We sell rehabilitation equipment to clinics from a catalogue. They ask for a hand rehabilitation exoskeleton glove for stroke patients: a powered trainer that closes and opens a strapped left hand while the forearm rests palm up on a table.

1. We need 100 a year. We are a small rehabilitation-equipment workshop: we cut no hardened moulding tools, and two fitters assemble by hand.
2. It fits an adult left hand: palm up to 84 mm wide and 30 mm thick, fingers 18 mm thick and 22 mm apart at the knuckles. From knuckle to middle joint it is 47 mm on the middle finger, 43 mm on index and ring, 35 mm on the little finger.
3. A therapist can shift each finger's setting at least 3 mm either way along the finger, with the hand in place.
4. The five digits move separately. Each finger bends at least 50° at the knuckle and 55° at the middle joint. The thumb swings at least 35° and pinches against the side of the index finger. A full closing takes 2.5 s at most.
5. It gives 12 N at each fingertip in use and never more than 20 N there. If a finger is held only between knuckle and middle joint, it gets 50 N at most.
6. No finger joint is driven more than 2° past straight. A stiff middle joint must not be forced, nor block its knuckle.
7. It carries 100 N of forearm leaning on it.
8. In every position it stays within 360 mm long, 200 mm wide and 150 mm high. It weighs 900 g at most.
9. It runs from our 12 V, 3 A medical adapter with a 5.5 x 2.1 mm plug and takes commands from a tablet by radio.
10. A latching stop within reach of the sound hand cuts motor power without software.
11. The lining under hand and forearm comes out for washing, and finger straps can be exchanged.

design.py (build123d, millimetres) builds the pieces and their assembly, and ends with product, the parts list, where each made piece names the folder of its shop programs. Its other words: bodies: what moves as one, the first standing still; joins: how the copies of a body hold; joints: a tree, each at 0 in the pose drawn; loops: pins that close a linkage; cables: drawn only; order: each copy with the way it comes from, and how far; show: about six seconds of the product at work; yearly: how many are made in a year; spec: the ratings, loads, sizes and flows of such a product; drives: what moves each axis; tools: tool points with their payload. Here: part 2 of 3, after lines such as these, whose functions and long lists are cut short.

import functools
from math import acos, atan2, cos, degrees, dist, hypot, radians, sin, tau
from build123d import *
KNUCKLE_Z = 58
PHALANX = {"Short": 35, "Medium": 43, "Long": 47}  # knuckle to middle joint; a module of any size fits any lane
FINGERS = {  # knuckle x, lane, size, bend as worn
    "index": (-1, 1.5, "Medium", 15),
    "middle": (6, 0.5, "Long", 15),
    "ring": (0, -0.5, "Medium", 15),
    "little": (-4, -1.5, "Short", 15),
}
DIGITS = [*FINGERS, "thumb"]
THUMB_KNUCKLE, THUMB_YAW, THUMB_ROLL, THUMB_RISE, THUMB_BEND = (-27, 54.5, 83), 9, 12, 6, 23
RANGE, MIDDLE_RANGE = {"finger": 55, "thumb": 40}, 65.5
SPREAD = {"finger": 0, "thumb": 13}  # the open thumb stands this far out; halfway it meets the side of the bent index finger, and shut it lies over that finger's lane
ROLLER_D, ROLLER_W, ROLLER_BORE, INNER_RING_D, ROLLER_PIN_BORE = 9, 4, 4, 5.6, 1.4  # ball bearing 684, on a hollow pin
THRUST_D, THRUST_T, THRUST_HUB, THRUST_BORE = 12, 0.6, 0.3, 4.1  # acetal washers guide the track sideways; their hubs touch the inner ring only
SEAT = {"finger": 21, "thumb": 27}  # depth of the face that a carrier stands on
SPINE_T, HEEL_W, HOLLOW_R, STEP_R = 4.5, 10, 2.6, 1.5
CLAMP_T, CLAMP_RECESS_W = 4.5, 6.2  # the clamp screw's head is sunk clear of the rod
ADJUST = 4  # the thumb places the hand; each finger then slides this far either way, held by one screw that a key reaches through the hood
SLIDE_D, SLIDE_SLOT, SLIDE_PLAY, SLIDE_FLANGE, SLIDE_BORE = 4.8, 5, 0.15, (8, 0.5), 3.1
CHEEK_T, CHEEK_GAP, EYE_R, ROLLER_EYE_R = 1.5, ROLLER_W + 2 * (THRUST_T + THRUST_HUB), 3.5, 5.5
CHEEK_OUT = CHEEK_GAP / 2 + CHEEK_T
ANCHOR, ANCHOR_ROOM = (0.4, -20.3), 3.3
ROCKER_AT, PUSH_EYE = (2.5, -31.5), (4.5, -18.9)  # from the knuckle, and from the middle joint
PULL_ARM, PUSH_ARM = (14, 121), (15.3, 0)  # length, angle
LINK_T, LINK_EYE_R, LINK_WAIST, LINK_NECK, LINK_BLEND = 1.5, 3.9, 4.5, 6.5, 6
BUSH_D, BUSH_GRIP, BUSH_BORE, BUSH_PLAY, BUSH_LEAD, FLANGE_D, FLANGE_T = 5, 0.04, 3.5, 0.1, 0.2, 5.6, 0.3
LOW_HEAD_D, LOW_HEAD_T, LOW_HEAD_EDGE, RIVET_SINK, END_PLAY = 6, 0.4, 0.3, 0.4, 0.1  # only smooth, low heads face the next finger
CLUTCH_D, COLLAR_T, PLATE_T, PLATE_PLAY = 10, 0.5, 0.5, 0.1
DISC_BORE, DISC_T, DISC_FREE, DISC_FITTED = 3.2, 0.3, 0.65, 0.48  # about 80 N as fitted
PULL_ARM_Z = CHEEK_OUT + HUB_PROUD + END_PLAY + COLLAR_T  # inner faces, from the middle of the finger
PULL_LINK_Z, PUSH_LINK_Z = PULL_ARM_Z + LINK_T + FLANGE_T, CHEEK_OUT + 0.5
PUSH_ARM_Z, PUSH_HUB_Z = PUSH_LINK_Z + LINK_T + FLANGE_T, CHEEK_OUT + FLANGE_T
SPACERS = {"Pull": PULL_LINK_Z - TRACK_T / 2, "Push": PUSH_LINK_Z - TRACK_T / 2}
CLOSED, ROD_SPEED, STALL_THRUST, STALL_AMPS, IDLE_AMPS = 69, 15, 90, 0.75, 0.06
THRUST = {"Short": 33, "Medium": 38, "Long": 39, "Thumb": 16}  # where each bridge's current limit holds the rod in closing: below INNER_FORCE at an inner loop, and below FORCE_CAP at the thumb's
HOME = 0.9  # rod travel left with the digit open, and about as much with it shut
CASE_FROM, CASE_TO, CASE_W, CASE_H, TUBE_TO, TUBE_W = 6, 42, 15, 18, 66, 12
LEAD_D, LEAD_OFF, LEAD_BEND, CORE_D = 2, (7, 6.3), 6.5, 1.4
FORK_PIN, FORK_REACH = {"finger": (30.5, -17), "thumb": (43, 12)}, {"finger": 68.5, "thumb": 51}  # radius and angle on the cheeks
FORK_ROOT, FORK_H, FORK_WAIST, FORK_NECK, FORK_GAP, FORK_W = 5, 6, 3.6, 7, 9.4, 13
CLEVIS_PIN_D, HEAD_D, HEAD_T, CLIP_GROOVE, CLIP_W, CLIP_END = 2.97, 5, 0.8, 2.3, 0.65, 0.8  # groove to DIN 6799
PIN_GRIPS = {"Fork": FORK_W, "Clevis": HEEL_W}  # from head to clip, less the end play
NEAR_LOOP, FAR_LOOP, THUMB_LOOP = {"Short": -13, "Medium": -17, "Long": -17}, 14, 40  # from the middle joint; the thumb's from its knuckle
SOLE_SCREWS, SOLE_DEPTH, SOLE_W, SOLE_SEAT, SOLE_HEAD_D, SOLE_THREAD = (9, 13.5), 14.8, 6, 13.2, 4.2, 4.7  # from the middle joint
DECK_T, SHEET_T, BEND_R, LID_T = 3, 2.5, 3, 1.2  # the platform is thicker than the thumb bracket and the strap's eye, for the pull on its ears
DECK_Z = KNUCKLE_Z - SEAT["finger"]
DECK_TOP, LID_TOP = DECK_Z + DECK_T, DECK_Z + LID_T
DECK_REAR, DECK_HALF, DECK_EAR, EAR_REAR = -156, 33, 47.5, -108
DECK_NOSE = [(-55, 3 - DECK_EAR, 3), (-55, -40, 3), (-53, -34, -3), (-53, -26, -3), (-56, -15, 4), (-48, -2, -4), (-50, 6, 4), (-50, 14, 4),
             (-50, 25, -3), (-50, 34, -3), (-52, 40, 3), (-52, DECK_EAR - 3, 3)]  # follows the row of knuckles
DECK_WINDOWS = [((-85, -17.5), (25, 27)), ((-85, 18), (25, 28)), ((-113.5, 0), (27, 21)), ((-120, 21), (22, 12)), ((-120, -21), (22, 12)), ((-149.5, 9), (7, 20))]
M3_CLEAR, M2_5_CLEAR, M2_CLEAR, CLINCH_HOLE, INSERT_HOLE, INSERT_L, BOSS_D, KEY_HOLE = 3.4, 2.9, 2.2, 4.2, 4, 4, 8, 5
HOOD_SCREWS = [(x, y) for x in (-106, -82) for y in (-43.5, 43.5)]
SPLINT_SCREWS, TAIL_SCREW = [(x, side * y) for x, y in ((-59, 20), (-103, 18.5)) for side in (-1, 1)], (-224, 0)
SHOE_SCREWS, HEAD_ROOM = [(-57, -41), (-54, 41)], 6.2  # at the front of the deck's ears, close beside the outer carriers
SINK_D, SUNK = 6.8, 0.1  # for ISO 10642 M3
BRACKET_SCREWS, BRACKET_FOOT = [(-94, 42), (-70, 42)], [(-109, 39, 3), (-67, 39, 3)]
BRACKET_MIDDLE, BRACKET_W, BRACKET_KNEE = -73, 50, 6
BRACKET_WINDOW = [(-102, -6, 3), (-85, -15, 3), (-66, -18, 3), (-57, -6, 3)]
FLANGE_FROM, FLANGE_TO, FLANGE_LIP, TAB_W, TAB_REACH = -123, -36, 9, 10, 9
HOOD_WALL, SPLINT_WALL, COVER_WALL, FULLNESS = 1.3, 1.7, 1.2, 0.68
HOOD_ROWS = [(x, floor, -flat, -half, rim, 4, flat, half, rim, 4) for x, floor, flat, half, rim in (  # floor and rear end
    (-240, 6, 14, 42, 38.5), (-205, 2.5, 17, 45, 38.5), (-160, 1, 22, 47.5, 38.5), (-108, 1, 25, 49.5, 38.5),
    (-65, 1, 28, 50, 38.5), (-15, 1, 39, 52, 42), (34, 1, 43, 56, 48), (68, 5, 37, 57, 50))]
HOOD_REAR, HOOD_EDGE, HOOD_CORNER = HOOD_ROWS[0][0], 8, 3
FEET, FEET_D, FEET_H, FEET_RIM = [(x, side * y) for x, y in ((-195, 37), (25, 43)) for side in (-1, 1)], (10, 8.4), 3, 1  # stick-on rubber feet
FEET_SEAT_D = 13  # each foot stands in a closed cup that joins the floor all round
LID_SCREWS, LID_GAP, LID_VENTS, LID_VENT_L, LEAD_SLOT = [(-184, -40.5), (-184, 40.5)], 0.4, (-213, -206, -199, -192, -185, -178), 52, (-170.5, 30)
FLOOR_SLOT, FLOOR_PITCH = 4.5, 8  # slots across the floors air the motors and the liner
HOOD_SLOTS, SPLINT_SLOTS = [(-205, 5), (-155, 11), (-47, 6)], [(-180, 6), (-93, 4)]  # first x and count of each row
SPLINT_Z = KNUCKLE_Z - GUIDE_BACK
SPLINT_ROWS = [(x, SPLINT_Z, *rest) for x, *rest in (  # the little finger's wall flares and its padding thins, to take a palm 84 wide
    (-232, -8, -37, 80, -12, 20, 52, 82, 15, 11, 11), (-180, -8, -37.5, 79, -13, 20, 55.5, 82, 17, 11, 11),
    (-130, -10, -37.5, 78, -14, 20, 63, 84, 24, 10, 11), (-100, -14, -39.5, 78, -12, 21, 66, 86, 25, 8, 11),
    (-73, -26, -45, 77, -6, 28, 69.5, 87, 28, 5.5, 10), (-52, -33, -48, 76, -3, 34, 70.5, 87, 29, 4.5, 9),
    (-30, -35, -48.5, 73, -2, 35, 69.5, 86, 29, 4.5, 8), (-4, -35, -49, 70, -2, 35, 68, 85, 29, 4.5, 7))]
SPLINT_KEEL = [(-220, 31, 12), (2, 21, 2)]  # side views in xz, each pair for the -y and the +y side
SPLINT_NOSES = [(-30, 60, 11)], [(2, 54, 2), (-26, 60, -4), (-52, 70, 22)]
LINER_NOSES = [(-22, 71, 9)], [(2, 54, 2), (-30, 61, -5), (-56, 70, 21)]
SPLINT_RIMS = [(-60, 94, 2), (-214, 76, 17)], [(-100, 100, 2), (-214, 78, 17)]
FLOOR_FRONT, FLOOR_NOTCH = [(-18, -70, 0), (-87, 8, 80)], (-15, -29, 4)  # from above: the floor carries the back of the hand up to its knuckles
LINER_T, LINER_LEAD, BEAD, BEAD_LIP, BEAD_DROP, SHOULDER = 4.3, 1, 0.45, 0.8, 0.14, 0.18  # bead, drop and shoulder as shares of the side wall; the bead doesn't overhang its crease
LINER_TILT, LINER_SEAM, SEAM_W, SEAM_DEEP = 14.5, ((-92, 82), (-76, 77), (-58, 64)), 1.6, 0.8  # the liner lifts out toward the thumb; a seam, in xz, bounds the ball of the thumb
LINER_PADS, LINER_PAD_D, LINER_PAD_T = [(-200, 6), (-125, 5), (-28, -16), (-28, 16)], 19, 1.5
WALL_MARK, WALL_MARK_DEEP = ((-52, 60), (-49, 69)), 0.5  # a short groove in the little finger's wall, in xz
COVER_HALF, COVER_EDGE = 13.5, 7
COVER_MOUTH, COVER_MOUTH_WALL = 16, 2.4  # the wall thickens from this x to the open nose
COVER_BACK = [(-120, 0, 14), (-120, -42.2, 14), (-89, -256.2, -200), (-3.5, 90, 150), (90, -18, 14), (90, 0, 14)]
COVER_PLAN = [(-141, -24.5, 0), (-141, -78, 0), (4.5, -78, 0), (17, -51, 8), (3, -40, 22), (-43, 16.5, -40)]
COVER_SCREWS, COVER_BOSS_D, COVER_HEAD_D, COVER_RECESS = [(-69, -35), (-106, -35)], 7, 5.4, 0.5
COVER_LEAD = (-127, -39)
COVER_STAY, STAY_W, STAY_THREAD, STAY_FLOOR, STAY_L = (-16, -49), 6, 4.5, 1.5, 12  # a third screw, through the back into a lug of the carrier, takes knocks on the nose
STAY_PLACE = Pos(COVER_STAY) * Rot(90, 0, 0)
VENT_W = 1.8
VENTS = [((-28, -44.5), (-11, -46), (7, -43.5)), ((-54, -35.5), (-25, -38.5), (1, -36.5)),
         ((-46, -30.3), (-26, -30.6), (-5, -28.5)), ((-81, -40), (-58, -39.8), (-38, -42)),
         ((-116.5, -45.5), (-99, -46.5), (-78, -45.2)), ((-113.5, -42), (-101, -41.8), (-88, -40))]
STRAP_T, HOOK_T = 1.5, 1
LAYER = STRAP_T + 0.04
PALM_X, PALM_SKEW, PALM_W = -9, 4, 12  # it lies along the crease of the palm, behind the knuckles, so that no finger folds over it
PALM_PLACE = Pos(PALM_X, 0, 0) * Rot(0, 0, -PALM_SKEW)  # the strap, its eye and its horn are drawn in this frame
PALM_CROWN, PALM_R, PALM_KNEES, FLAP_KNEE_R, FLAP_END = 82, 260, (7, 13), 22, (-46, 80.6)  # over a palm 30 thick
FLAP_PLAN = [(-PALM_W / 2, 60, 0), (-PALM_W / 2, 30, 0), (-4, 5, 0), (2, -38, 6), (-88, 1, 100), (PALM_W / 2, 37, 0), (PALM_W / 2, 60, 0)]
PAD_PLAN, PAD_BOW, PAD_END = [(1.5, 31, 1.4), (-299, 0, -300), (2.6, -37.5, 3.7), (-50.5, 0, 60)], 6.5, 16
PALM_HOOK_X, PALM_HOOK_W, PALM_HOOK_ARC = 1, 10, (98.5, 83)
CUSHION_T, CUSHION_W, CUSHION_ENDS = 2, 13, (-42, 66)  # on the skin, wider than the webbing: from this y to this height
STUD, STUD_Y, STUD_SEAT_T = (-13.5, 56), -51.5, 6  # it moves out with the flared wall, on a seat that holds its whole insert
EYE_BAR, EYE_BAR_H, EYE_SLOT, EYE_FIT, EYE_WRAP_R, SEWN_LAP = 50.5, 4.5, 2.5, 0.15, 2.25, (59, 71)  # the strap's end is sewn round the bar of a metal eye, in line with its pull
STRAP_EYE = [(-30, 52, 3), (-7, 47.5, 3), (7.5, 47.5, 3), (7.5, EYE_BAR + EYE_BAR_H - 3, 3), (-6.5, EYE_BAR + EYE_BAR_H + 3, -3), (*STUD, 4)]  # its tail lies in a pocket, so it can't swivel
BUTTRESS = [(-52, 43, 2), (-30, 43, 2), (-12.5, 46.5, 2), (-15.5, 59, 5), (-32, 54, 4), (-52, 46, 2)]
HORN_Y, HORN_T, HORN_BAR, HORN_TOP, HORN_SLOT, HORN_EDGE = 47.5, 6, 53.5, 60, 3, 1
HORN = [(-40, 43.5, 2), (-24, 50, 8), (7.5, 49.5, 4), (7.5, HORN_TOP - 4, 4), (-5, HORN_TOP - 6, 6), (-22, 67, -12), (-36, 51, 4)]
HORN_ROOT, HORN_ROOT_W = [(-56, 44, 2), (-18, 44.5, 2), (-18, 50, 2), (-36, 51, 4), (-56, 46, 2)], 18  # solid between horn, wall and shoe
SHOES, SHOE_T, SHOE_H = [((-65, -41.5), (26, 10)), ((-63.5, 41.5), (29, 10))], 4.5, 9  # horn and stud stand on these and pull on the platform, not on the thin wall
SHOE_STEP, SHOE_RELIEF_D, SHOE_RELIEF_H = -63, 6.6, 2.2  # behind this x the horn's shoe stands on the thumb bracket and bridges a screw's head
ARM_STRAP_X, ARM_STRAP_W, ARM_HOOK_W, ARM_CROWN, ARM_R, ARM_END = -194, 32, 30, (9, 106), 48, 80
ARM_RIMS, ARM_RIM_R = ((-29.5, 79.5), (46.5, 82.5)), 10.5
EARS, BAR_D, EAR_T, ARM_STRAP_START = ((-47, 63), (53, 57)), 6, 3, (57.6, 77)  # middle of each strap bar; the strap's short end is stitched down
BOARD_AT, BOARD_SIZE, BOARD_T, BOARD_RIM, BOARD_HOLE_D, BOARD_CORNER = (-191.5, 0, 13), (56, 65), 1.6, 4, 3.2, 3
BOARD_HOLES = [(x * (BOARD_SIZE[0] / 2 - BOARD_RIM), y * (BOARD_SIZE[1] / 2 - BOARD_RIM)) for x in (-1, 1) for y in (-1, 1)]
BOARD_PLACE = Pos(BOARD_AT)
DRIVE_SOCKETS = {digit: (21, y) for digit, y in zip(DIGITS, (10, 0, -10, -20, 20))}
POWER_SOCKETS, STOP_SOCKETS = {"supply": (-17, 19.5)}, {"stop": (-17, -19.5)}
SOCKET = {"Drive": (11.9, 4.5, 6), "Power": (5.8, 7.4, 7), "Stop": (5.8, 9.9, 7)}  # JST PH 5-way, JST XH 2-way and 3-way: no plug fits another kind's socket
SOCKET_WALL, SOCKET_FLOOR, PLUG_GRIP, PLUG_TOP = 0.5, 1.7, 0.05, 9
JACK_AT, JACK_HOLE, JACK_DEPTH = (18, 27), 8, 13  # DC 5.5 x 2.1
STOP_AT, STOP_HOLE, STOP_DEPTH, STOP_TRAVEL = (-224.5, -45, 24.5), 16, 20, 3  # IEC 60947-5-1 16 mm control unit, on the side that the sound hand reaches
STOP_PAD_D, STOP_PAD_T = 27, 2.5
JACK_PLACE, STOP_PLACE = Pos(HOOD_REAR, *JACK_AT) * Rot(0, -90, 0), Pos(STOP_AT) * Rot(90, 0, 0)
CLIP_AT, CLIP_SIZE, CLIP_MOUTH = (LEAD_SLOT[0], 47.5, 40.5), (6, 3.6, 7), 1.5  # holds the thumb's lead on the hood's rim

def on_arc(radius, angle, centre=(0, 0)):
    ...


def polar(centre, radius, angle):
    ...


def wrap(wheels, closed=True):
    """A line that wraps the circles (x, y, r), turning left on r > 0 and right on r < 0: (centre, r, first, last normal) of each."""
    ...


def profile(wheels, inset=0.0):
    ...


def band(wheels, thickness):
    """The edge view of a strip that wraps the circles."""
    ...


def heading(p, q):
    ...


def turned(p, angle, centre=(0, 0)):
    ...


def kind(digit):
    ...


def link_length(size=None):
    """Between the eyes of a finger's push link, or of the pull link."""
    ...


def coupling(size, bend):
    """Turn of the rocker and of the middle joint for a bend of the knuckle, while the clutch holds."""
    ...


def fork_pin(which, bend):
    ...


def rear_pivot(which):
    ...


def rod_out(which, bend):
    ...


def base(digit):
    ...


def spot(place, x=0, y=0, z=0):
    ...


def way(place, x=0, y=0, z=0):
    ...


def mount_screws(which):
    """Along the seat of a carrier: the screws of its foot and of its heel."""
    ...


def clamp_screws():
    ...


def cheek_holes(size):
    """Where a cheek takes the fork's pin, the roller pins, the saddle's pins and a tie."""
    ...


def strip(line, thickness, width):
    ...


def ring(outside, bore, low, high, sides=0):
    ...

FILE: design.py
def make_foot():
    with BuildPart() as part:
        Cone(FEET_D[1] / 2, FEET_D[0] / 2, FEET_H, align=(Align.CENTER, Align.CENTER, Align.MAX))
    return part.part


def make_disc_spring():
    """As fitted: it stands on its outer edge."""
    rise = DISC_FITTED - DISC_T
    with BuildPart() as part:
        with BuildSketch(Plane.XZ):
            Polygon((DISC_BORE / 2, rise), (CLUTCH_D / 2, 0), (CLUTCH_D / 2, DISC_T), (DISC_BORE / 2, DISC_FITTED), align=None)
        revolve(axis=Axis.Z)
    return part.part


def make_e_clip():
    with BuildPart() as part:
        add(ring(6, CLIP_GROOVE, 0, 0.6))
        Box(4, 0.84 * CLIP_GROOVE, 2, align=(Align.MIN, Align.CENTER, Align.CENTER), mode=Mode.SUBTRACT)
    return part.part


# Shells

def row_at(rows, x):
    """The sizes at x, on curves that pass through the rows and never overshoot them."""
    rates = [[(v - u) / (b[0] - a[0]) for u, v in zip(a, b)] for a, b in zip(rows, rows[1:])]
    slopes = [rates[0], *([2 * p * q / (p + q) if p * q > 0 else 0 for p, q in zip(a, b)] for a, b in zip(rates, rates[1:])), rates[-1]]
    k = sum(row[0] < x for row in rows[1:-1])
    h = rows[k + 1][0] - rows[k][0]
    t = (x - rows[k][0]) / h
    return [(1 + 2 * t) * (1 - t) ** 2 * a + t * (1 - t) ** 2 * h * p + t * t * (3 - 2 * t) * b + t * t * (t - 1) * h * q
            for a, b, p, q in zip(rows[k], rows[k + 1], slopes[k], slopes[k + 1])]


def rim_point(row, side, inward=0.0, up=0.0):
    y, z, lean = row[3:6] if side < 0 else row[7:10]
    s, c = sin(radians(lean)), cos(radians(lean))
    return Vector(row[0], y + side * (up * s - inward * c), z + up * c + inward * s)


def lining(row, floor, wall, up=0.0):
    """Floor and both walls of a trough's section, that far inside its outer face."""
    edges, feet = [], [Vector(row[0], row[k], row[1] + floor) for k in (2, 6)]
    for side, foot in zip((-1, 1), feet):
        rim, along = rim_point(row, side, wall, up), rim_point(row, side, 0, 1) - rim_point(row, side)
        corner = rim - along * ((rim.Z - foot.Z) / along.Z)
        edges.append(Edge.make_bezier(foot, foot + (corner - foot) * FULLNESS, rim + (corner - rim) * FULLNESS, rim))
    return [edges[0], Edge.make_line(*feet), edges[1]]


def lofted(rows, section, start=0.0, end=0.0, count=16):
    first, last = rows[0][0] + start, rows[-1][0] + end
    return Solid.make_loft([Wire(section(row_at(rows, first + (last - first) * k / (count - 1)))) for k in range(count)])


def trough(rows, inset=0.0, above=0.0, start=0.0, end=0.0):
    """All that lies inside a trough, from inset under its outer face to above its rim."""
    def section(row):
        rims, tops = ([rim_point(row, side, inset, up) for side in (-1, 1)] for up in (0, above))
        sides = [Edge.make_line(a, b) for a, b in zip(rims, tops) if above]
        return [*lining(row, inset, inset), *sides, Edge.make_line(*tops)]
    return lofted(rows, section, start, end)


def rear_rounded(solid, radius):
    rear = solid.faces().sort_by(Axis.X)[0].edges()
    return solid.fillet(radius, [e for e in rear if e.bounding_box().min.Z < HOOD_ROWS[0][4] - 3])


def floor_slots(rows, groups):
    """Each runs across the flat of a trough's floor."""
    with BuildSketch() as slots:
        for x in (first + k * FLOOR_PITCH for first, count in groups for k in range(count)):
            left, right = (round(row_at(rows, x)[k]) for k in (2, 6))
            with Locations((x, (left + right) / 2)):
                SlotOverall(right - left - 2, FLOOR_SLOT, rotation=90)
    return slots.sketch


def make_hood():
    skin = rear_rounded(trough(HOOD_ROWS), HOOD_EDGE)
    room = rear_rounded(trough(HOOD_ROWS, HOOD_WALL, 8, HOOD_WALL, 1), HOOD_EDGE - HOOD_WALL)
    core = trough(HOOD_ROWS, HOOD_WALL / 2, 4, HOOD_WALL / 2)
    posts, vents = [spot(BOARD_PLACE, *at)[:2] for at in BOARD_HOLES], floor_slots(HOOD_ROWS, HOOD_SLOTS)
    with BuildPart() as bosses:
        with BuildSketch(Plane.XY.offset(DECK_Z)):
            for x, y in HOOD_SCREWS + LID_SCREWS:
                SlotCenterPoint((x, y * 1.2), (x, y), BOSS_D)
            SlotCenterPoint((HOOD_REAR, 0), TAIL_SCREW, BOSS_D)
        extrude(amount=-INSERT_L - 3)
        with BuildSketch(Plane.XY.offset(BOARD_AT[2])):
            with Locations(posts):
                Circle(BOSS_D / 2 - 0.5)
        extrude(amount=-BOARD_AT[2])
        with Locations(TAIL_SCREW):
            Cylinder(BOSS_D / 2 - 1, DECK_Z - 1, align=(Align.CENTER, Align.CENTER, Align.MIN))
        add(core, mode=Mode.INTERSECT)
    with BuildPart() as part:
        add(skin)
        with BuildSketch(Plane(STOP_PLACE)):
            Circle(STOP_PAD_D / 2)
        extrude(amount=-STOP_DEPTH)
        with BuildSketch(Plane.XY.offset(FEET_H - FEET_RIM)):
            with Locations(FEET):
                Circle(FEET_SEAT_D / 2)
        extrude(amount=STOP_AT[2])
        add(room, mode=Mode.SUBTRACT)
        with BuildSketch(Plane.XY.offset(FEET_H - FEET_RIM)):
            with Locations(FEET):
                Circle(FEET_SEAT_D / 2)
        extrude(amount=FEET_RIM + HOOD_WALL)
        with BuildSketch(Plane.XY.offset(FEET_H)):
            with Locations(FEET):
                Circle(FEET_D[0] / 2 + 0.2)
        extrude(amount=-FEET_H, mode=Mode.SUBTRACT)
        with BuildSketch():
            add(vents)
            with Locations(clamp_screws()):
                Circle(KEY_HOLE / 2)
        extrude(amount=BOARD_AT[2], mode=Mode.SUBTRACT)
        with BuildSketch(Plane(STOP_PLACE).offset(-0.5)):
            Circle(STOP_PAD_D / 2 - 1)
        extrude(amount=-STOP_PAD_T)
        with BuildSketch(Plane(STOP_PLACE).offset(-STOP_PAD_T)):
            Circle(STOP_PAD_D / 2 - HOOD_WALL)
        extrude(amount=-STOP_DEPTH, mode=Mode.SUBTRACT)
        add(bosses.part)
        with BuildSketch(Plane.XZ.offset(-CLIP_AT[1])):
            with Locations(CLIP_AT[::2]):
                with Locations((0, -1.2)):
                    RectangleRounded(*CLIP_SIZE[::2], 1)
                Circle(LEAD_D / 2, mode=Mode.SUBTRACT)
                Rectangle(CLIP_MOUTH, CLIP_SIZE[2], align=(Align.CENTER, Align.MIN), mode=Mode.SUBTRACT)
        extrude(amount=CLIP_SIZE[1] / 2, both=True)
        with BuildSketch(Plane.XZ):
            with Locations((HOOD_ROWS[-1][0] - HOOD_CORNER, HOOD_ROWS[-1][4] - HOOD_CORNER - 0.5)):
                Rectangle(2 * HOOD_CORNER, 2 * HOOD_CORNER, align=Align.MIN)
                Circle(HOOD_CORNER - 0.05, mode=Mode.SUBTRACT)
        extrude(amount=70, both=True, mode=Mode.SUBTRACT)
        with Locations([(*at, DECK_Z) for at in (*HOOD_SCREWS, *LID_SCREWS, TAIL_SCREW)]):
            Hole(INSERT_HOLE / 2, INSERT_L + 1.5)
        with Locations([(*at, BOARD_AT[2]) for at in posts]):
            Hole(INSERT_HOLE / 2, INSERT_L + 1.2)
        for place, hole in ((JACK_PLACE, JACK_HOLE), (STOP_PLACE, STOP_HOLE)):
            with Locations(place):
                Hole(hole / 2 + 0.15, STOP_PAD_T + 0.5)
    return part.part


def make_lid():
    """Shuts the board's room behind the platform."""
    rear, front = HOOD_REAR + HOOD_WALL + LID_GAP, DECK_REAR - LID_GAP
    edge = [(x, row_at(HOOD_ROWS, x)[7] - HOOD_WALL - LID_GAP) for x in (rear + (front - rear) * k / 4 for k in range(5))]
    with BuildPart() as part:
        with BuildSketch():
            with BuildLine():
                sides = [Spline([(x, side * y) for x, y in edge]) for side in (-1, 1)]
                for end in (0, 1):
                    Line(sides[0] @ end, sides[1] @ end)
            make_face()
            fillet(vertices().group_by(Axis.X)[0], HOOD_EDGE - HOOD_WALL)
            with Locations(*LID_SCREWS, TAIL_SCREW):
                Circle(M3_CLEAR / 2, mode=Mode.SUBTRACT)
            with Locations([(x, 0) for x in LID_VENTS]):
                SlotOverall(LID_VENT_L, 2 * VENT_W, rotation=90, mode=Mode.SUBTRACT)
            SlotCenterPoint((LEAD_SLOT[0], 60), LEAD_SLOT, 2 * LEAD_D, mode=Mode.SUBTRACT)
        extrude(amount=LID_T)
    return part.part


def trim(noses, back=0.0, lead=0.0, edge=HORN_Y + 0.5):
    """What is kept of a trough: its walls end short of the knuckles and clear of the thumb, and its floor runs on beside the horn."""
    (corner, notch, radius), rear = FLOOR_NOTCH, HOOD_REAR
    with BuildPart() as part:
        for side, nose, rim in zip((-1, 1), noses, SPLINT_RIMS):
            with BuildSketch(Plane.XZ):
                add(profile([*SPLINT_KEEL, *nose, *rim], back))
            extrude(amount=-90 * side)
        with BuildSketch():
            add(profile([(rear, -70, 0), *((x + lead, y, r) for x, y, r in FLOOR_FRONT), (corner + lead, edge - radius, radius),
                         (notch + radius, edge + radius, -radius), (notch, 85, 0), (rear, 85, 0)]))
        extrude(amount=110, mode=Mode.INTERSECT)
    return part.part


def beside_palm(y):
    """The upright plane across the palm strap at that y, seen from the little finger's side."""
    return Plane(PALM_PLACE * Plane.XZ.offset(-y).location)


def make_splint():
    def section(row):
        rims = [Edge.make_three_point_arc(*(rim_point(row, side, SPLINT_WALL * a, SPLINT_WALL * b) for a, b in ((0, 0), (0.5, 0.12), (1, 0)))) for side in (-1, 1)]
        return [*lining(row, 0, 0), *rims, *lining(row, SPLINT_WALL, SPLINT_WALL)]
    screws, vents = [*SPLINT_SCREWS, TAIL_SCREW], floor_slots(SPLINT_ROWS, SPLINT_SLOTS)
    with BuildPart() as horn:
        with BuildSketch(beside_palm(HORN_Y)):
            add(profile(HORN))
            with Locations((0, HORN_BAR - HORN_SLOT / 2)):
                SlotOverall(PALM_W + HORN_SLOT, HORN_SLOT, mode=Mode.SUBTRACT)
        extrude(amount=-HORN_T)
        chamfer([edge for face in horn.faces() for slot in face.inner_wires() for edge in slot.edges()], HORN_EDGE)
    with BuildPart() as fittings:
        with Locations(*((*at, DECK_TOP) for at in SPLINT_SCREWS), (*TAIL_SCREW, LID_TOP)):
            Cylinder(BOSS_D / 2 + 0.5, 7, align=(Align.CENTER, Align.CENTER, Align.MIN))
        with BuildSketch(Plane.XY.offset(DECK_TOP)):
            for at, size in SHOES:
                with Locations(at):
                    RectangleRounded(*size, 2)
        extrude(amount=SHOE_H)
        (_, y), size = SHOES[1]
        with Locations((SHOE_STEP, y, DECK_TOP)):
            Box(*size, SHEET_T, align=(Align.MAX, Align.CENTER, Align.MIN), mode=Mode.SUBTRACT)
        with Locations((*BRACKET_SCREWS[1], DECK_TOP + SHEET_T)):
            Cylinder(SHOE_RELIEF_D / 2, SHOE_RELIEF_H, align=(Align.CENTER, Align.CENTER, Align.MIN), mode=Mode.SUBTRACT)
        with BuildSketch(beside_palm(STUD_Y - SHEET_T)):
            add(profile(BUTTRESS))
        extrude(amount=-SHEET_T - STUD_SEAT_T)
        for (y, z), side in zip(EARS, (-1, 1)):
            with Locations((ARM_STRAP_X, y, z)):
                Cylinder(BAR_D / 2, ARM_STRAP_W + 4, rotation=(0, 90, 0))
            for end in (-1, 1):
                with BuildSketch(Plane.YZ.offset(ARM_STRAP_X + end * (ARM_STRAP_W / 2 + 1 + EAR_T / 2))):
                    add(profile([(y, z, BAR_D / 2 + 0.5), (y - side * 16, z, 8)]))
                extrude(amount=EAR_T / 2, both=True)
        with BuildSketch(beside_palm(HORN_Y + HORN_T)):
            add(profile(HORN_ROOT))
        extrude(amount=HORN_ROOT_W)
        add(horn.part)
        add(trough(SPLINT_ROWS, SPLINT_WALL / 2, 4) & trim(SPLINT_NOSES, -0.6, LINER_LEAD + 0.2, HORN_Y - 0.1), mode=Mode.SUBTRACT)
    with BuildPart() as mark:
        with BuildSketch(Plane.XZ):
            add(profile([(*at, SEAM_W / 2) for at in WALL_MARK]))
        extrude(amount=70)
        add(trough(SPLINT_ROWS, WALL_MARK_DEEP), mode=Mode.SUBTRACT)
    with BuildPart() as part:
        add(lofted(SPLINT_ROWS, section))
        add(trim(SPLINT_NOSES), mode=Mode.INTERSECT)
        add(mark.part, mode=Mode.SUBTRACT)
        extrude(vents, amount=KNUCKLE_Z, mode=Mode.SUBTRACT)
        add(fittings.part)
        with Locations([(*at, SPLINT_Z + SPLINT_WALL - SUNK) for at in screws]):
            Cylinder(SINK_D / 2, 6, align=(Align.CENTER, Align.CENTER, Align.MIN), mode=Mode.SUBTRACT)
            CounterSinkHole(M3_CLEAR / 2, SINK_D / 2, 6, 90)
        with Locations([(*at, SPLINT_Z + SPLINT_WALL) for at in clamp_screws()]):
            Hole(KEY_HOLE / 2, SPLINT_WALL)
        with Locations([(*at, DECK_TOP + SHOE_T + 9) for at in SHOE_SCREWS]):
            CounterBoreHole(M3_CLEAR / 2, HEAD_ROOM / 2, 9, SHOE_T + 9)
        with BuildSketch(beside_palm(STUD_Y)):
            add(profile(STRAP_EYE, -EYE_FIT))
        extrude(amount=SHEET_T, mode=Mode.SUBTRACT)
        with BuildSketch(beside_palm(STUD_Y)):
            with Locations(STUD):
                Circle(INSERT_HOLE / 2)
        extrude(amount=-8, mode=Mode.SUBTRACT)
    return part.part


def liner_face(row, less=0.0):
    """The face that the hand lies on, or what lies that much under it."""
    halves = [lining(row, SPLINT_WALL + LINER_T - less, SPLINT_WALL + wall - less, -BEAD_DROP * wall) for wall in row[10:]]
    return [*halves[0][:2], halves[1][2]]


def liner_section(row):
    edges = [*lining(row, SPLINT_WALL, SPLINT_WALL), *liner_face(row)]
    for side, wall in zip((-1, 1), row[10:]):
        bead, drop, radius = (share * wall for share in (BEAD, BEAD_DROP, SHOULDER))
        corner, lip = rim_point(row, side, SPLINT_WALL), rim_point(row, side, SPLINT_WALL - BEAD_LIP, 0.3)
        crown, crease = rim_point(row, side, SPLINT_WALL + bead - BEAD_LIP, bead), rim_point(row, side, SPLINT_WALL + wall - radius, radius - drop)
        shoulder = [rim_point(row, side, SPLINT_WALL + wall - inward, up) for inward, up in ((0.4 * radius, 0.65 * radius - drop), (0, -drop))]
        edges += [Edge.make_line(corner, lip), Edge.make_three_point_arc(lip, crown, crease), Edge.make_three_point_arc(crease, *shoulder)]
    return edges


def make_liner():
    def over_seam(row):
        edges = liner_face(row, SEAM_DEEP)
        return [*edges, Edge.make_line(edges[0] @ 1, edges[2] @ 1)]
    with BuildPart() as seam:
        with BuildSketch(Plane.XZ):
            SlotArc(Edge.make_three_point_arc(*LINER_SEAM), SEAM_W)
        extrude(amount=-80)
        add(lofted(SPLINT_ROWS, over_seam), mode=Mode.INTERSECT)
    with BuildPart() as part:
        add(lofted(SPLINT_ROWS, liner_section))
        add(trim(LINER_NOSES, -0.4, LINER_LEAD, HORN_Y - 0.3), mode=Mode.INTERSECT)
        add(seam.part, mode=Mode.SUBTRACT)
        with Locations([(*at, SPLINT_Z + SPLINT_WALL + LINER_PAD_T) for at in LINER_PADS]):
            Cone(LINER_PAD_D / 2 + 1.5, LINER_PAD_D / 2 + 0.5, LINER_PAD_T + 0.5, align=(Align.CENTER, Align.CENTER, Align.MAX), mode=Mode.SUBTRACT)
    return part.part


def make_thumb_cover():
    """In the thumb's frame: the slotted face is at -Z."""
    def pod(inset):
        with BuildPart() as body:
            with BuildSketch():
                add(profile(COVER_BACK, inset))
                with Locations((-50, -50)):
                    Rectangle(190, 80, mode=Mode.INTERSECT)
            extrude(amount=COVER_HALF - inset, both=True)
            fillet([e for e in body.edges().filter_by(Plane.XY) if e.center().Y < -11 and e.center().X < 44], COVER_EDGE - inset)
        return body.part
    skin, hollow, mouth, core = pod(0), pod(COVER_WALL), pod(COVER_MOUTH_WALL), pod(COVER_WALL / 2)
    with BuildPart() as room:
        add(hollow)
        split(bisect_by=Plane.YZ.offset(COVER_MOUTH), keep=Keep.BOTTOM)
        add(mouth)
    with BuildPart() as stay:
        with Locations(STAY_PLACE):
            Cylinder(COVER_BOSS_D / 2 + 1, STAY_L, align=(Align.CENTER, Align.CENTER, Align.MIN))
        add(core, mode=Mode.INTERSECT)
    with BuildPart() as part:
        add(skin)
        add(room.part, mode=Mode.SUBTRACT)
        with BuildSketch():
            add(profile(COVER_PLAN))
        extrude(amount=2 * COVER_HALF, both=True, mode=Mode.INTERSECT)
        with BuildSketch(Plane.XY.offset(-FLANGE_LIP - SHEET_T)):
            add(profile([(x, 10.5 - SEAT["thumb"], 12) for x in (-150, FLANGE_TO - 6)]))
        extrude(amount=3 * COVER_HALF, mode=Mode.SUBTRACT)
        with BuildSketch(Plane.XY.offset(-FLANGE_LIP - SHEET_T)):
            with Locations(COVER_SCREWS):
                Circle(COVER_BOSS_D / 2)
        extrude(amount=FLANGE_LIP + SHEET_T - COVER_HALF + COVER_WALL / 2)
        with Locations(Plane((0, 0, -COVER_HALF), x_dir=(1, 0, 0), z_dir=(0, 0, -1))):
            with Locations([(x, -y) for x, y in COVER_SCREWS]):
                CounterBoreHole(M2_5_CLEAR / 2, COVER_HEAD_D / 2, COVER_RECESS, 5)
        add(stay.part)
        with Locations(STAY_PLACE * Pos(0, 0, STAY_L)):
            CounterBoreHole(M2_5_CLEAR / 2, COVER_HEAD_D / 2, STAY_L - STAY_FLOOR, STAY_L)
        with BuildSketch(Plane.XY.offset(-COVER_HALF)):
            for points in VENTS:
                SlotArc(Edge.make_three_point_arc(*points), VENT_W)
        extrude(amount=COVER_WALL + 0.1, mode=Mode.SUBTRACT)
        with BuildSketch():
            SlotCenterPoint((COVER_LEAD[0], -SEAT["thumb"]), COVER_LEAD, 1.5 * LEAD_D)
        extrude(amount=2 * COVER_HALF, mode=Mode.SUBTRACT)
    return part.part


# Platform and thumb bracket

def make_platform():
    ears = [[(DECK_REAR + 3, side * (DECK_HALF - 6), 3), (EAR_REAR - 18, side * (DECK_EAR + 2), -15), (EAR_REAR, side * (DECK_EAR - 3), 3)] for side in (-1, 1)]
    rim = [*ears[0], *DECK_NOSE, *ears[1][::-1]]
    with BuildPart() as part:
        with BuildSketch():
            add(profile(rim))
            for finger in FINGERS:
                ends = [spot(base(finger), mount_screws("finger")[1] + side * ADJUST)[:2] for side in (-1, 1)]
                add(profile([(*at, SLIDE_SLOT / 2) for at in ends]), mode=Mode.SUBTRACT)
            for at, size in DECK_WINDOWS:
                with Locations(at):
                    RectangleRounded(*size, min(size) / 4 + 1, mode=Mode.SUBTRACT)
            with Locations(HOOD_SCREWS):
                Circle(M3_CLEAR / 2, mode=Mode.SUBTRACT)
            with Locations(SPLINT_SCREWS + SHOE_SCREWS + BRACKET_SCREWS + clamp_screws()):
                Circle(CLINCH_HOLE / 2, mode=Mode.SUBTRACT)
        extrude(amount=DECK_T)
    return part.part


def bracket_axis():
    """The axis of the bracket's main bend as a place: X along it, Z up."""
    thumb, depth, high = base("thumb"), SEAT["thumb"] - SHEET_T - BEND_R, DECK_TOP + SHEET_T + BEND_R
    start, down = Vector(spot(thumb, BRACKET_MIDDLE, -depth)), Vector(way(thumb, z=1))
    return Plane(start + down * ((high - start.Z) / down.Z), x_dir=Vector(way(thumb, y=-1)).cross(Vector(0, 0, 1)), z_dir=(0, 0, 1)).location

def bracket_angle():
    return degrees(acos(way(base("thumb"), y=1)[2]))


def tab_axis(x):
    return base("thumb") * Pos(x, -SEAT["thumb"] - BEND_R, BEND_R - FLANGE_LIP)


def make_thumb_bracket():
    """In the robot's frame."""
    thumb, axis, seat, half = base("thumb"), bracket_axis(), SEAT["thumb"], BRACKET_W / 2
    angle, outer = bracket_angle(), BEND_R + SHEET_T
    upright = Plane(thumb * Pos(0, -seat) * TO_PALM)
    knee = [upright.to_local_coords(Vector(spot(axis * Rot(angle, 0, 0), x, rise, -outer))) for x, rise in ((-half, 0), (half, 0), (half, BRACKET_KNEE), (-half, BRACKET_KNEE))]
    knee = [(p.X, p.Y) for p in knee]
    top = FLANGE_LIP - BEND_R
    tabs = [p for x, _ in COVER_SCREWS for p in ((x + TAB_W / 2, top - 1, 0), (x + TAB_W / 2, top, 0), (x - TAB_W / 2, top, 0), (x - TAB_W / 2, top - 1, 0))]
    with BuildPart() as part:
        with BuildSketch(Plane.XY.offset(DECK_TOP)):
            root = [spot(axis, x, y)[:2] for x, y in ((half, -BRACKET_KNEE), (half, 0), (-half, 0), (-half, -BRACKET_KNEE))]
            add(profile([*BRACKET_FOOT, *((*p, 0) for p in root)]))
            with Locations(BRACKET_SCREWS + [at for at in HOOD_SCREWS if at[1] > 0]):
                Circle(M3_CLEAR / 2, mode=Mode.SUBTRACT)
        extrude(amount=SHEET_T)
        with BuildSketch(Plane(axis * Pos(0, 0, -outer) * Rot(90, 0, 0))):
            Rectangle(BRACKET_W, SHEET_T, align=(Align.CENTER, Align.MIN))
        revolve(axis=Axis(spot(axis), way(axis, x=1)), revolution_arc=angle)
        with BuildSketch(upright):
            add(profile([(*knee[0], 0), (*knee[1], 0), (*knee[2], 0), (FLANGE_TO - 3, -3, 3), (FLANGE_TO - 3, top - 2, 3), *tabs,
                         (FLANGE_FROM + 3, top - 2, 3), (FLANGE_FROM + 3, -3, 3), (*knee[3], 0)]))
            add(profile(BRACKET_WINDOW), mode=Mode.SUBTRACT)
            with Locations([(x, 0) for x in mount_screws("thumb")]):
                Circle(M3_CLEAR / 2, mode=Mode.SUBTRACT)
        extrude(amount=SHEET_T)
        for x, y in COVER_SCREWS:
            hinge_line = tab_axis(x)
            with BuildSketch(Plane(thumb * Pos(x, -seat, -top))):
                Rectangle(TAB_W, SHEET_T, align=(Align.CENTER, Align.MIN))
            revolve(axis=Axis(spot(hinge_line), way(hinge_line, x=-1)), revolution_arc=90)
            with BuildSketch(Plane(thumb * Pos(x, -seat - BEND_R, -FLANGE_LIP))):
                add(profile([(TAB_W / 2, 0, 0), (-TAB_W / 2, 0, 0), (2 - TAB_W / 2, 2 - TAB_REACH, 2), (TAB_W / 2 - 2, 2 - TAB_REACH, 2)]))
                with Locations((0, y + seat + BEND_R)):
                    Circle(2.5 / 2, mode=Mode.SUBTRACT)
            extrude(amount=-SHEET_T)
    return part.part


# Straps: their XY lies across the arm, and their Z runs toward the fingers

def palm_arc(layer):
    """The strap, its flap over the hook tape."""
    return 0, PALM_CROWN - PALM_R, PALM_R + layer * LAYER + (HOOK_T if layer else 0)


def palm_plan(wheels):
    """An outline seen from above, as a solid in the straps' frame."""
    with BuildPart() as part:
        with BuildSketch(Plane.ZX):
            add(profile(wheels))
        extrude(amount=100)
    return part.part


def under_palm_arc(y, r, layer=0):
    """The centre at that y of a knee that ends the arch."""
    _, z, radius = palm_arc(layer)
    return y, z + ((radius - r + 0.02) ** 2 - y * y) ** 0.5


def palm_knees():
    outside, down = STUD_Y - SHEET_T / 2 - EYE_WRAP_R, HORN_Y - STRAP_T / 2
    return [(*under_palm_arc(y, r), -r) for y, r in ((outside + PALM_KNEES[0], PALM_KNEES[0]), (down - PALM_KNEES[1], PALM_KNEES[1]))]


def palm_lines():
    """The strap from its sewn end round the eye's bar, over the palm and round the horn, and its flap back over the palm."""
    (x, z, radius), (near, far), bar = palm_arc(0), palm_knees(), STUD_Y - SHEET_T / 2
    lap, up = near[0] + near[2] + LAYER, HORN_Y + HORN_T + STRAP_T / 2
    sewn = [(lap, SEWN_LAP[1], 0), (lap + 3, SEWN_LAP[0] + 1, 3), (bar, EYE_BAR + EYE_BAR_H, -EYE_WRAP_R), (bar, EYE_BAR + 0.7, -EYE_WRAP_R)]
    over = [*sewn, near, (x, z, -radius), far, (HORN_Y + HORN_T / 2, HORN_BAR + HORN_T / 2 - 0.3, (HORN_T + STRAP_T) / 2), (up, HORN_TOP, 0)]
    return over, [over[-1], (*under_palm_arc(up - FLAP_KNEE_R, FLAP_KNEE_R, 1), FLAP_KNEE_R), palm_arc(1), (*FLAP_END, 0)]


def make_palm_strap():
    (over, back), flap = palm_lines(), palm_plan(FLAP_PLAN)
    with BuildPart() as part:
        extrude(band(back, STRAP_T), amount=2 * PALM_W, both=True)
        add(flap, mode=Mode.INTERSECT)
        extrude(band(over, STRAP_T), amount=PALM_W / 2, both=True)
    return part.part


def cushion_line():
    (x, z, radius), (y, high, r), under = palm_arc(0), palm_knees()[1], (STRAP_T + CUSHION_T) / 2 + 0.02
    start = CUSHION_ENDS[0], z + ((radius - under) ** 2 - CUSHION_ENDS[0] ** 2) ** 0.5 + 0.01
    return [(*start, 0), (x, z, under - radius), (y, high, r + under), (y - r - under, CUSHION_ENDS[1], 0)]


def make_palm_cushion():
    return strip(cushion_line(), CUSHION_T, CUSHION_W)


def make_strap_eye():
    with BuildPart() as part:
        with BuildSketch():
            add(profile(STRAP_EYE))
            with Locations((0, EYE_BAR - EYE_SLOT / 2)):
                SlotOverall(PALM_W + EYE_SLOT, EYE_SLOT, mode=Mode.SUBTRACT)
            with Locations(STUD):
                Circle(M3_CLEAR / 2, mode=Mode.SUBTRACT)
        extrude(amount=SHEET_T)
    return part.part


def palm_pad_line():
    x, z, radius = palm_arc(2)
    ends = [polar(polar((x, z), radius, radians(90 + side * PAD_BOW)), PAD_END, radians(90 + side * (90 + PAD_BOW))) for side in (1, -1)]
    return [(*ends[0], 0), (x, z, -radius), (*ends[1], 0)]


def make_palm_pad():
    outline = palm_plan(PAD_PLAN)
    with BuildPart() as part:
        extrude(band(palm_pad_line(), STRAP_T), amount=PALM_W, both=True)
        add(outline, mode=Mode.INTERSECT)
    return part.part


def palm_hook_line():
    x, z, radius = palm_arc(0)
    radius += (LAYER + HOOK_T) / 2
    ends = [polar(polar((x, z), radius, radians(angle)), 0.5, radians(angle + turn)) for angle, turn in zip(PALM_HOOK_ARC, (90, -90))]
    return [(*ends[0], 0), (x, z, -radius), (*ends[1], 0)]


def make_palm_hook_tape():
    return strip(palm_hook_line(), HOOK_T, PALM_HOOK_W)


def arm_flap(rise):
    """From the little finger's side over the crown, that far outside the strap's first turn."""
    crown = (ARM_CROWN[0], ARM_CROWN[1] - ARM_R)
    end = polar(polar(crown, ARM_R + rise, radians(ARM_END)), 4, radians(ARM_END - 90))
    return [(*ARM_RIMS[0], -ARM_RIM_R - rise), (*crown, -ARM_R - rise), (*end, 0)]


def arm_strap_line():
    bar, rim, (left, right) = (BAR_D + STRAP_T) / 2, ARM_RIM_R, ARM_RIMS
    return [(*ARM_STRAP_START, 0), (*EARS[1], -bar), (*right, rim), (ARM_CROWN[0], ARM_CROWN[1] - ARM_R, ARM_R), (*left, rim), (*EARS[0], -bar), *arm_flap(LAYER + HOOK_T)]


def make_arm_strap():
    return strip(arm_strap_line(), STRAP_T, ARM_STRAP_W)


def arm_hook_line():
    line = arm_flap((LAYER + HOOK_T) / 2)
    centre, radius, normal, _ = wrap(line, closed=False)[0]
    return [(*polar(centre, radius, normal), 0), *line[1:]]


def make_arm_hook_tape():
    return strip(arm_hook_line(), HOOK_T, ARM_HOOK_W)


# Electrics

def make_control_board():
    with BuildPart() as part:
        with BuildSketch():
            RectangleRounded(*BOARD_SIZE, BOARD_CORNER)
            with Locations(BOARD_HOLES):
                Circle(BOARD_HOLE_D / 2, mode=Mode.SUBTRACT)
        extrude(amount=BOARD_T)
    return part.part


def plug_section(family, grip=0.0):
    length, width, _ = SOCKET[family]
    with BuildSketch() as section:
        Rectangle(length - 2 * SOCKET_WALL + grip, width - 2 * SOCKET_WALL + grip)
        with Locations((0, -width / 2)):
            Rectangle(length / 3, 2 * SOCKET_WALL, align=(Align.CENTER, Align.MIN))
    return Pos(0, 0, SOCKET_FLOOR) * section.sketch


def socket(family):
    section = plug_section(family)
    with BuildPart() as part:
        Box(*SOCKET[family], align=(Align.CENTER, Align.CENTER, Align.MIN))
        extrude(section, amount=PLUG_TOP, mode=Mode.SUBTRACT)
    return part.part


def plug(family):
    section = plug_section(family, PLUG_GRIP)
    with BuildPart() as part:
        extrude(section, amount=PLUG_TOP - SOCKET_FLOOR)
        with Locations((0, 0, PLUG_TOP)):
            Box(*SOCKET[family][:2], 1, align=(Align.CENTER, Align.CENTER, Align.MAX))
    return part.part


def stepped(*steps):
    """A turned unit from (diameter, from z, to z)."""
    with BuildPart() as part:
        for diameter, low, high in steps:
            with Locations((0, 0, low)):
                Cylinder(diameter / 2, high - low, align=(Align.CENTER, Align.CENTER, Align.MIN))
    return part.part


def make_jack():
    with BuildPart() as part:
        add(stepped((6.5, -JACK_DEPTH, -8), (JACK_HOLE, -8, 0), (10, 0, 2)))
        add(ring(5.7, 2.1, -7, 2), mode=Mode.SUBTRACT)
    return part.part


def make_stop_switch():
    with BuildPart() as part:
        add(stepped((13, -STOP_DEPTH, -10), (STOP_HOLE, -10, 0), (19, 0, 3)))
        with Locations((0, 0, 3)):
            Hole(10.1 / 2, 8)
    return part.part


def make_stop_button():
    with BuildPart() as part:
        add(stepped((10, -5 + STOP_TRAVEL, 3 + STOP_TRAVEL), (23, 3 + STOP_TRAVEL, 12)))
        fillet(part.edges().group_by(Axis.Z)[-1], 4)
    return part.part


def make_clinch_nut():
    with BuildPart() as part:
        add(stepped((CLINCH_HOLE, -0.9, 0), (6.3, 0, 1.5)))
        Hole(3 / 2)
    return part.part


# Places

def bend_of(digit):
    return THUMB_BEND if digit == "thumb" else FINGERS[digit][3]


def between(place, p, q, z=0):
    return place * Pos(*p, z) * Rot(0, 0, heading(p, q))


@functools.cache
def frames(digit):
    """Where each link of a digit lies as worn."""
    bend, which, root = bend_of(digit), kind(digit), base(digit)
    at = {"base": root, "near": root * Rot(0, 0, bend - SPREAD[which]), "case": between(root, rear_pivot(which), fork_pin(which, bend))}
    at["rod"] = at["case"] * Pos(CLOSED + rod_out(which, bend), 0)
    at["fork"] = at["rod"] * Pos(FORK_ROOT + FORK_REACH[which], 0)
    at["clevis"] = root * Pos(rear_pivot(which))
    if which == "thumb":
        return at | {"near loop": at["near"] * Pos(THUMB_LOOP, 0)}
    size = FINGERS[digit][2]
    swing, middle = coupling(size, bend)
    joint, (pulled, pushing) = (PHALANX[size], 0), (on_arc(arm, angle + swing, ROCKER_AT) for arm, angle in (PULL_ARM, PUSH_ARM))
    at["far"] = at["near"] * Pos(joint) * Rot(0, 0, middle)
    at["rocker"] = at["near"] * Pos(ROCKER_AT) * Rot(0, 0, swing)
    at["pull arm"] = between(at["near"], ROCKER_AT, pulled, -PULL_ARM_Z) * FLIP
    at["pull"] = between(at["near"], turned(ANCHOR, -bend), pulled, -PULL_LINK_Z) * FLIP
    at["push arm"] = between(at["near"], ROCKER_AT, pushing, PUSH_ARM_Z)
    at["push"] = between(at["near"], pushing, turned((joint[0] + PUSH_EYE[0], PUSH_EYE[1]), middle, joint), PUSH_LINK_Z)
    return at | {"near loop": at["near"] * Pos(joint[0] + NEAR_LOOP[size], 0), "far loop": at["far"] * Pos(FAR_LOOP, 0)}


PLACES = {}


def put(piece, place):
    """Notes one more copy of a piece and gives its name."""
    PLACES.setdefault(piece, []).append(place)
    return f"{piece}-{len(PLACES[piece])}"


FLIP, TO_PALM, ACROSS = Rot(180, 0, 0), Rot(-90, 0, 0), Rot(0, 90, 0)
bodies, joins, joints, loops, drives, roots, tips, order, mounting = {"frame": []}, [], [], [], [], [], [], [], {}


def step(copies, place=None, toward=(0, 0, 1), travel=30):
    return {"put": [copies] if isinstance(copies, str) else list(copies), "from": way(place or Pos(), *toward), "travel": travel}


def hinge(name, on, moves, place, span=None, at=(0, 0), z=0):
    joints.append({"name": name, "type": "hinge", "on": on, "moves": moves, "at": spot(place, *at, z), "axis": way(place, z=1)} | ({"range": span} if span else {}))


def pinned(a, b, place, at=(0, 0), z=0):
    loops.append({"between": [a, b], "at": spot(place, *at, z), "axis": way(place, z=1)})


def headed(name, place, steps):
    """A headed pin that comes down the z of a place until its head meets it."""
    pin = put(f"{name} pin", place)
    steps.append(step(pin, place))
    return pin


def clipped(name, pin, place, steps, angle=90):
    """The clip of that pin; its mouth looks that way."""
    seat = place * Pos(0, 0, -PIN_GRIPS[name] - END_PLAY - 0.62) * Rot(0, 0, angle)
    clip = put("E-clip", seat)
    steps.append(step(clip, seat, (-1, 0, 0), 8))
    joins.append([clip, pin, "snap"])
    return [pin, clip]


def dressed(digit, which, saddle):
    """Pad and loop of a saddle. The loop is only threaded through the slot, so it can be changed for a longer one."""
    place = frames(digit)[which] * ACROSS
    name = "Thumb loop" if digit == "thumb" else "Long loop" if (digit, which) == ("little", "far loop") else "Loop"
    pad, loop = put("Saddle pad", place), put(name, place * Rot(0, 180 * ((digit, which) == ("index", "far loop") or digit == "thumb"), 0))
    joins.append([pad, saddle, "glue"])
    (tips if which == "far loop" or digit == "thumb" else roots).append((saddle, place))
    mounting.setdefault("soft", []).extend([step(pad, frames(digit)[which], (1, 0, 0)), {"put": [loop], "in_place": "threaded"}])
    return [pad, loop]


def build_coupling(digit, guide, cheeks):
    """Follower, rocker and links of a finger: the follower, and the steps that fit the rest once its cheeks are shut."""
    at, size = frames(digit), FINGERS[digit][2]
    near, far, rocker, middle = at["near"], at["far"], at["rocker"], coupling(size, bend_of(digit))[1]
    follower, far_saddle = put("Middle follower", far), put("Far saddle", at["far loop"])
    sole = [put("Saddle screw", far * Pos(x, -SOLE_SEAT) * TO_PALM) for x in SOLE_SCREWS]
    hub, shaft = put("Hub bush", rocker * Pos(0, 0, CHEEK_OUT) * FLIP), put("Rocker shaft", rocker)
    pull_arm, pull, push_arm, push = put("Pull arm", at["pull arm"]), put("Pull link", at["pull"]), put("Push arm", at["push arm"] * Pos(0, 0, LINK_T) * FLIP), put(f"{size} push link", at["push"])
    pulled, pushing, pushed = at["pull"] * Pos(link_length(), 0), at["push arm"] * Pos(PUSH_ARM[0], 0), at["push"] * Pos(link_length(size), 0)
    bushes = {pull: [put("Pull spacer", at["pull"]), put("Bush", pulled)], push_arm: [put("Bush", pushing)], push: [put("Push spacer", pushed)]}
    rivets = [put("Link rivet", eye * Pos(0, 0, -FLANGE_T)) for eye in (pulled, pushing)]
    pins = [put(f"{name} pin", eye * Pos(0, 0, -SPACERS[name])) for name, eye in (("Pull", at["pull"]), ("Push", pushed))]
    outward = rocker * FLIP * Pos(0, 0, PULL_ARM_Z + LINK_T)
    clutch = [put(name, outward * Pos(0, 0, z)) for name, z in (("Clutch plate", 0), ("Disc spring", PLATE_T), ("Clutch screw", PLATE_T + DISC_FITTED))]
    joins.extend([*([b, plate, "press"] for plate, group in bushes.items() for b in group), *([hub, side, "press"] for side in cheeks), [push_arm, shaft, "press"],
                  [pins[0], guide, "press"], [pins[1], follower, "press"], [rivets[0], pull_arm, "stake"], [rivets[1], push, "stake"]])
    order.extend([
        {"group": f"{digit} pull side", "steps": [{"put": [pull]}, step(bushes[pull], near), step(pull_arm, near), step(rivets[0], outward), step(shaft, near),
                                                  *(step(copy, outward) for copy in clutch)]},
        {"group": f"{digit} push arm", "steps": [{"put": [push_arm]}, step(bushes[push_arm], outward)]},
        {"group": f"{digit} push side", "steps": [{"put": [push]}, step(bushes[push], outward), step(f"@{digit} push arm", near), step(rivets[1], near)]}])
    bodies.update({f"{digit} middle": [follower, far_saddle, *sole, pins[1], *dressed(digit, "far loop", far_saddle)],
                   f"{digit} rocker": [shaft, push_arm, *bushes[push_arm], *clutch, pull_arm, rivets[0]],  # one body until its clutch slips
                   f"{digit} pull link": [pull, *bushes[pull]], f"{digit} push link": [push, *bushes[push], rivets[1]]})
    bodies[f"{digit} proximal"].append(hub)
    hinge(f"{digit} PIP", f"{digit} proximal", f"{digit} middle", far, [-middle, MIDDLE_RANGE - middle])
    hinge(f"{digit} rocker", f"{digit} proximal", f"{digit} rocker", rocker)
    hinge(f"{digit} pull link", "frame", f"{digit} pull link", at["pull"])
    hinge(f"{digit} push link", f"{digit} rocker", f"{digit} push link", pushing)
    pinned(f"{digit} pull link", f"{digit} rocker", pulled)
    pinned(f"{digit} push link", f"{digit} middle", pushed)
    return follower, [step(hub, near), step(f"@{digit} pull side", outward), step(f"@{digit} push side", near), step(pins[0], outward), step(pins[1], near),
                      step(far_saddle, far, (0, 1, 0)), step(sole, far, (0, 1, 0))]


def build_digit(digit):
    at, which, bend = frames(digit), kind(digit), bend_of(digit)
    size = "Thumb" if which == "thumb" else FINGERS[digit][2]
    near, root, full = at["near"], at["base"], RANGE[which]
    driven, stations, lugs, ties = cheek_holes(size)
    guide = put(f"{which.title()} carrier", root)
    cheeks = [put(f"{size} cheek", near * Pos(0, 0, z)) for z in (-CHEEK_OUT, CHEEK_GAP / 2)]
    pins = [put(f"{name} pin", near * Pos(p)) for name, places in (("Roller", stations), ("Saddle", lugs + ties)) for p in places]
    rollers = [put("Roller", near * Pos(*p, -ROLLER_W / 2)) for p in stations]
    washers = [[put("Thrust washer", near * Pos(p) * turn * Pos(0, 0, THRUST_T - CHEEK_GAP / 2)) for p in stations] for turn in (Pos(), FLIP)]
    saddle = put("Thumb saddle" if which == "thumb" else "Near saddle", at["near loop"])
    joins.extend([pin, side, "press"] for pin in pins for side in cheeks)
    joins.extend([pin, side, "stake"] for pin in pins[:len(stations)] for side in cheeks)
    bodies[f"{digit} proximal"] = [*cheeks, *pins, *rollers, *washers[0], *washers[1], saddle, *dressed(digit, "near loop", saddle)]
    hinge(f"{digit} MCP", "frame", f"{digit} proximal", root, [-bend, full - bend])
    tracks, links = [guide], []
    if which == "finger":
        follower, links = build_coupling(digit, guide, cheeks)
        tracks.append(follower)
    case, rod, fork = put("Actuator case", at["case"]), put("Actuator rod", at["rod"]), put(f"{which.title()} fork", at["fork"])
    steps = [{"put": cheeks[:1]}, *(step(copies, near) for copies in (pins, washers[0], rollers, *tracks, washers[1], saddle, cheeks[1])), *links,
             step(f"@{digit} drive", at["case"], (0, -1, 0), 40)]
    rear, front = at["clevis"] * Pos(0, 0, HEEL_W / 2), near * Pos(*driven, FORK_W / 2)
    clipped("Clevis", headed("Clevis", rear, steps), rear, steps)
    bodies[f"{digit} proximal"] += clipped("Fork", headed("Fork", front, steps), front, steps)
    order.extend([{"group": f"{digit} drive", "steps": [{"put": [case, rod]}, step(fork, at["rod"], (1, 0, 0))]}, {"group": f"{digit} module", "steps": steps}])
    bodies.update({f"{digit} actuator case": [case], f"{digit} actuator rod": [rod, fork]})
    hinge(f"{digit} actuator swing", "frame", f"{digit} actuator case", at["case"])
    out = rod_out(which, bend)
    joints.append({"name": f"{digit} actuator", "type": "slide", "on": f"{digit} actuator case", "moves": f"{digit} actuator rod",
                   "at": spot(at["case"], TUBE_TO), "axis": way(at["case"], x=1), "range": [HOME - out, rod_out(which, full) - out]})
    pinned(f"{digit} actuator rod", f"{digit} proximal", at["fork"])
    drives.append({"joint": f"{digit} actuator", "by": [case, rod], "rated": THRUST[size], "peak": THRUST[size], "speed": ROD_SPEED})
    foot, heel = (root * Pos(x, -SEAT[which]) * TO_PALM for x in mount_screws(which))
    if which == "thumb":
        fastening = [step([put("Screw M3x8", place * Pos(0, 0, SHEET_T)) for place in (foot, heel)], foot)]
    else:
        slide = heel * Pos(0, 0, DECK_T + SLIDE_PLAY)
        fastening = [step(put("Screw M3x10", foot * Pos(0, 0, -CLAMP_T) * FLIP), foot, (0, 0, -1)), step(put("Slide bush", slide * FLIP), heel),
                     step(put("Slide screw", slide * Pos(0, 0, SLIDE_FLANGE[1])), heel)]  # its low head passes under the splint
    mounting[digit] = [step(f"@{digit} module", root, (0, -1, 0), 70), *fastening]


hood, platform, bracket = put("Hood", Pos()), put("Platform", Pos(0, 0, DECK_Z)), put("Thumb bracket", Pos())
splint, liner, cover, board = put("Splint", Pos()), put("Liner", Pos()), put("Thumb cover", base("thumb")), put("Control board", BOARD_PLACE)
for name in DIGITS:
    build_digit(name)

OVER_ARM = Plane.YZ.location
OVER_PALM = PALM_PLACE * OVER_ARM
palm_strap, palm_pad, cushion = (put(name, OVER_PALM) for name in ("Palm strap", "Palm pad", "Palm cushion"))
arm_strap = put("Arm strap", Pos(ARM_STRAP_X, 0, 0) * OVER_ARM)
hook_tapes = put("Palm hook tape", OVER_PALM * Pos(0, 0, PALM_HOOK_X)), put("Arm hook tape", Pos(ARM_STRAP_X, 0, 0) * OVER_ARM)
liner_pads = [put("Liner pad", Pos(*at, SPLINT_Z + SPLINT_WALL)) for at in LINER_PADS]
feet = [put("Foot", Pos(*at, FEET_H)) for at in FEET]
strap_eye, stud_place = put("Strap eye", beside_palm(STUD_Y).location), beside_palm(STUD_Y).location * Pos(STUD)
stud_insert, stud = put("Insert", stud_place), put("Strap stud", stud_place * Pos(0, 0, SHEET_T))
posts = [BOARD_PLACE * Pos(at) for at in BOARD_HOLES]
inserts = [put("Insert", place) for place in (*posts, *(Pos(*at, DECK_Z) for at in (*HOOD_SCREWS, *LID_SCREWS, TAIL_SCREW)))]
clinch_nuts = [put("Clinch nut", Pos(*at, DECK_Z) * FLIP) for at in SPLINT_SCREWS + SHOE_SCREWS + BRACKET_SCREWS]
clamp_nuts = [put("Clinch nut", Pos(*at, DECK_TOP)) for at in clamp_screws()]
board_screws = [put("Screw M3x6", place * Pos(0, 0, BOARD_T)) for place in posts]
bracket_screws = [put("Screw M3x8", Pos(*at, DECK_TOP + SHEET_T)) for at in BRACKET_SCREWS]
hood_screws = [put("Screw M3x10", Pos(x, y, DECK_TOP + SHEET_T)) if y > 0 else put("Screw M3x8", Pos(x, y, DECK_TOP)) for x, y in HOOD_SCREWS]
lid, lid_screws = put("Lid", Pos(0, 0, DECK_Z)), [put("Screw M3x6", Pos(*at, LID_TOP)) for at in LID_SCREWS]
splint_screws = [put("Splint screw", Pos(*at, SPLINT_Z + SPLINT_WALL - SUNK)) for at in (*SPLINT_SCREWS, TAIL_SCREW)]
shoe_screws = [put("Screw M3x10", Pos(*at, DECK_TOP + SHOE_T)) for at in SHOE_SCREWS]
cover_screws = [put("Cover screw", base("thumb") * Pos(*at, COVER_RECESS - COVER_HALF) * FLIP) for at in COVER_SCREWS]
stay_screw = put("Cover screw", base("thumb") * STAY_PLACE * Pos(0, 0, STAY_FLOOR))

jack, jack_nut = put("Supply jack", JACK_PLACE), put("Jack nut", JACK_PLACE * Pos(0, 0, -HOOD_WALL) * FLIP)
stop_switch, stop_button = put("Stop switch", STOP_PLACE), put("Stop button", STOP_PLACE)
stop_nut = put("Stop nut", STOP_PLACE * Pos(0, 0, -STOP_PAD_T) * FLIP)
bodies["stop button"] = [stop_button]
joints.append({"name": "stop button", "type": "slide", "on": "frame", "moves": "stop button", "at": STOP_AT, "axis": way(STOP_PLACE, z=-1),
               "range": [0, STOP_TRAVEL], "holds_by": [stop_switch, stop_button]})

outlets = {name: (family, BOARD_PLACE * Pos(*at, BOARD_T)) for family, group in (("Drive", DRIVE_SOCKETS), ("Power", POWER_SOCKETS), ("Stop", STOP_SOCKETS)) for name, at in group.items()}
sockets, plugs = ([put(f"{family} {half}", place) for family, place in outlets.values()] for half in ("socket", "plug"))

joins += [*([insert, hood, "press"] for insert in inserts), [stud_insert, splint, "press"],  # knurled inserts, melted in
          *([nut, platform, "press"] for nut in clinch_nuts + clamp_nuts), *([copy, board, "solder"] for copy in sockets),
          *([a, b, "press"] for a, b in zip(plugs, sockets)),  # keyed plugs with a friction lock
          *([pad, side, "glue"] for pad in liner_pads for side in (splint, liner)),  # each pad's halves part, so the liner peels off for washing and to reach the screws
          *([foot, hood, "glue"] for foot in feet),
          [palm_pad, palm_strap, "sew"], [hook_tapes[0], palm_strap, "sew"], [hook_tapes[1], arm_strap, "sew"],
          [cushion, palm_strap, "sew"], [arm_strap, splint, "sew"]]  # each strap's short end is stitched to itself round its bar
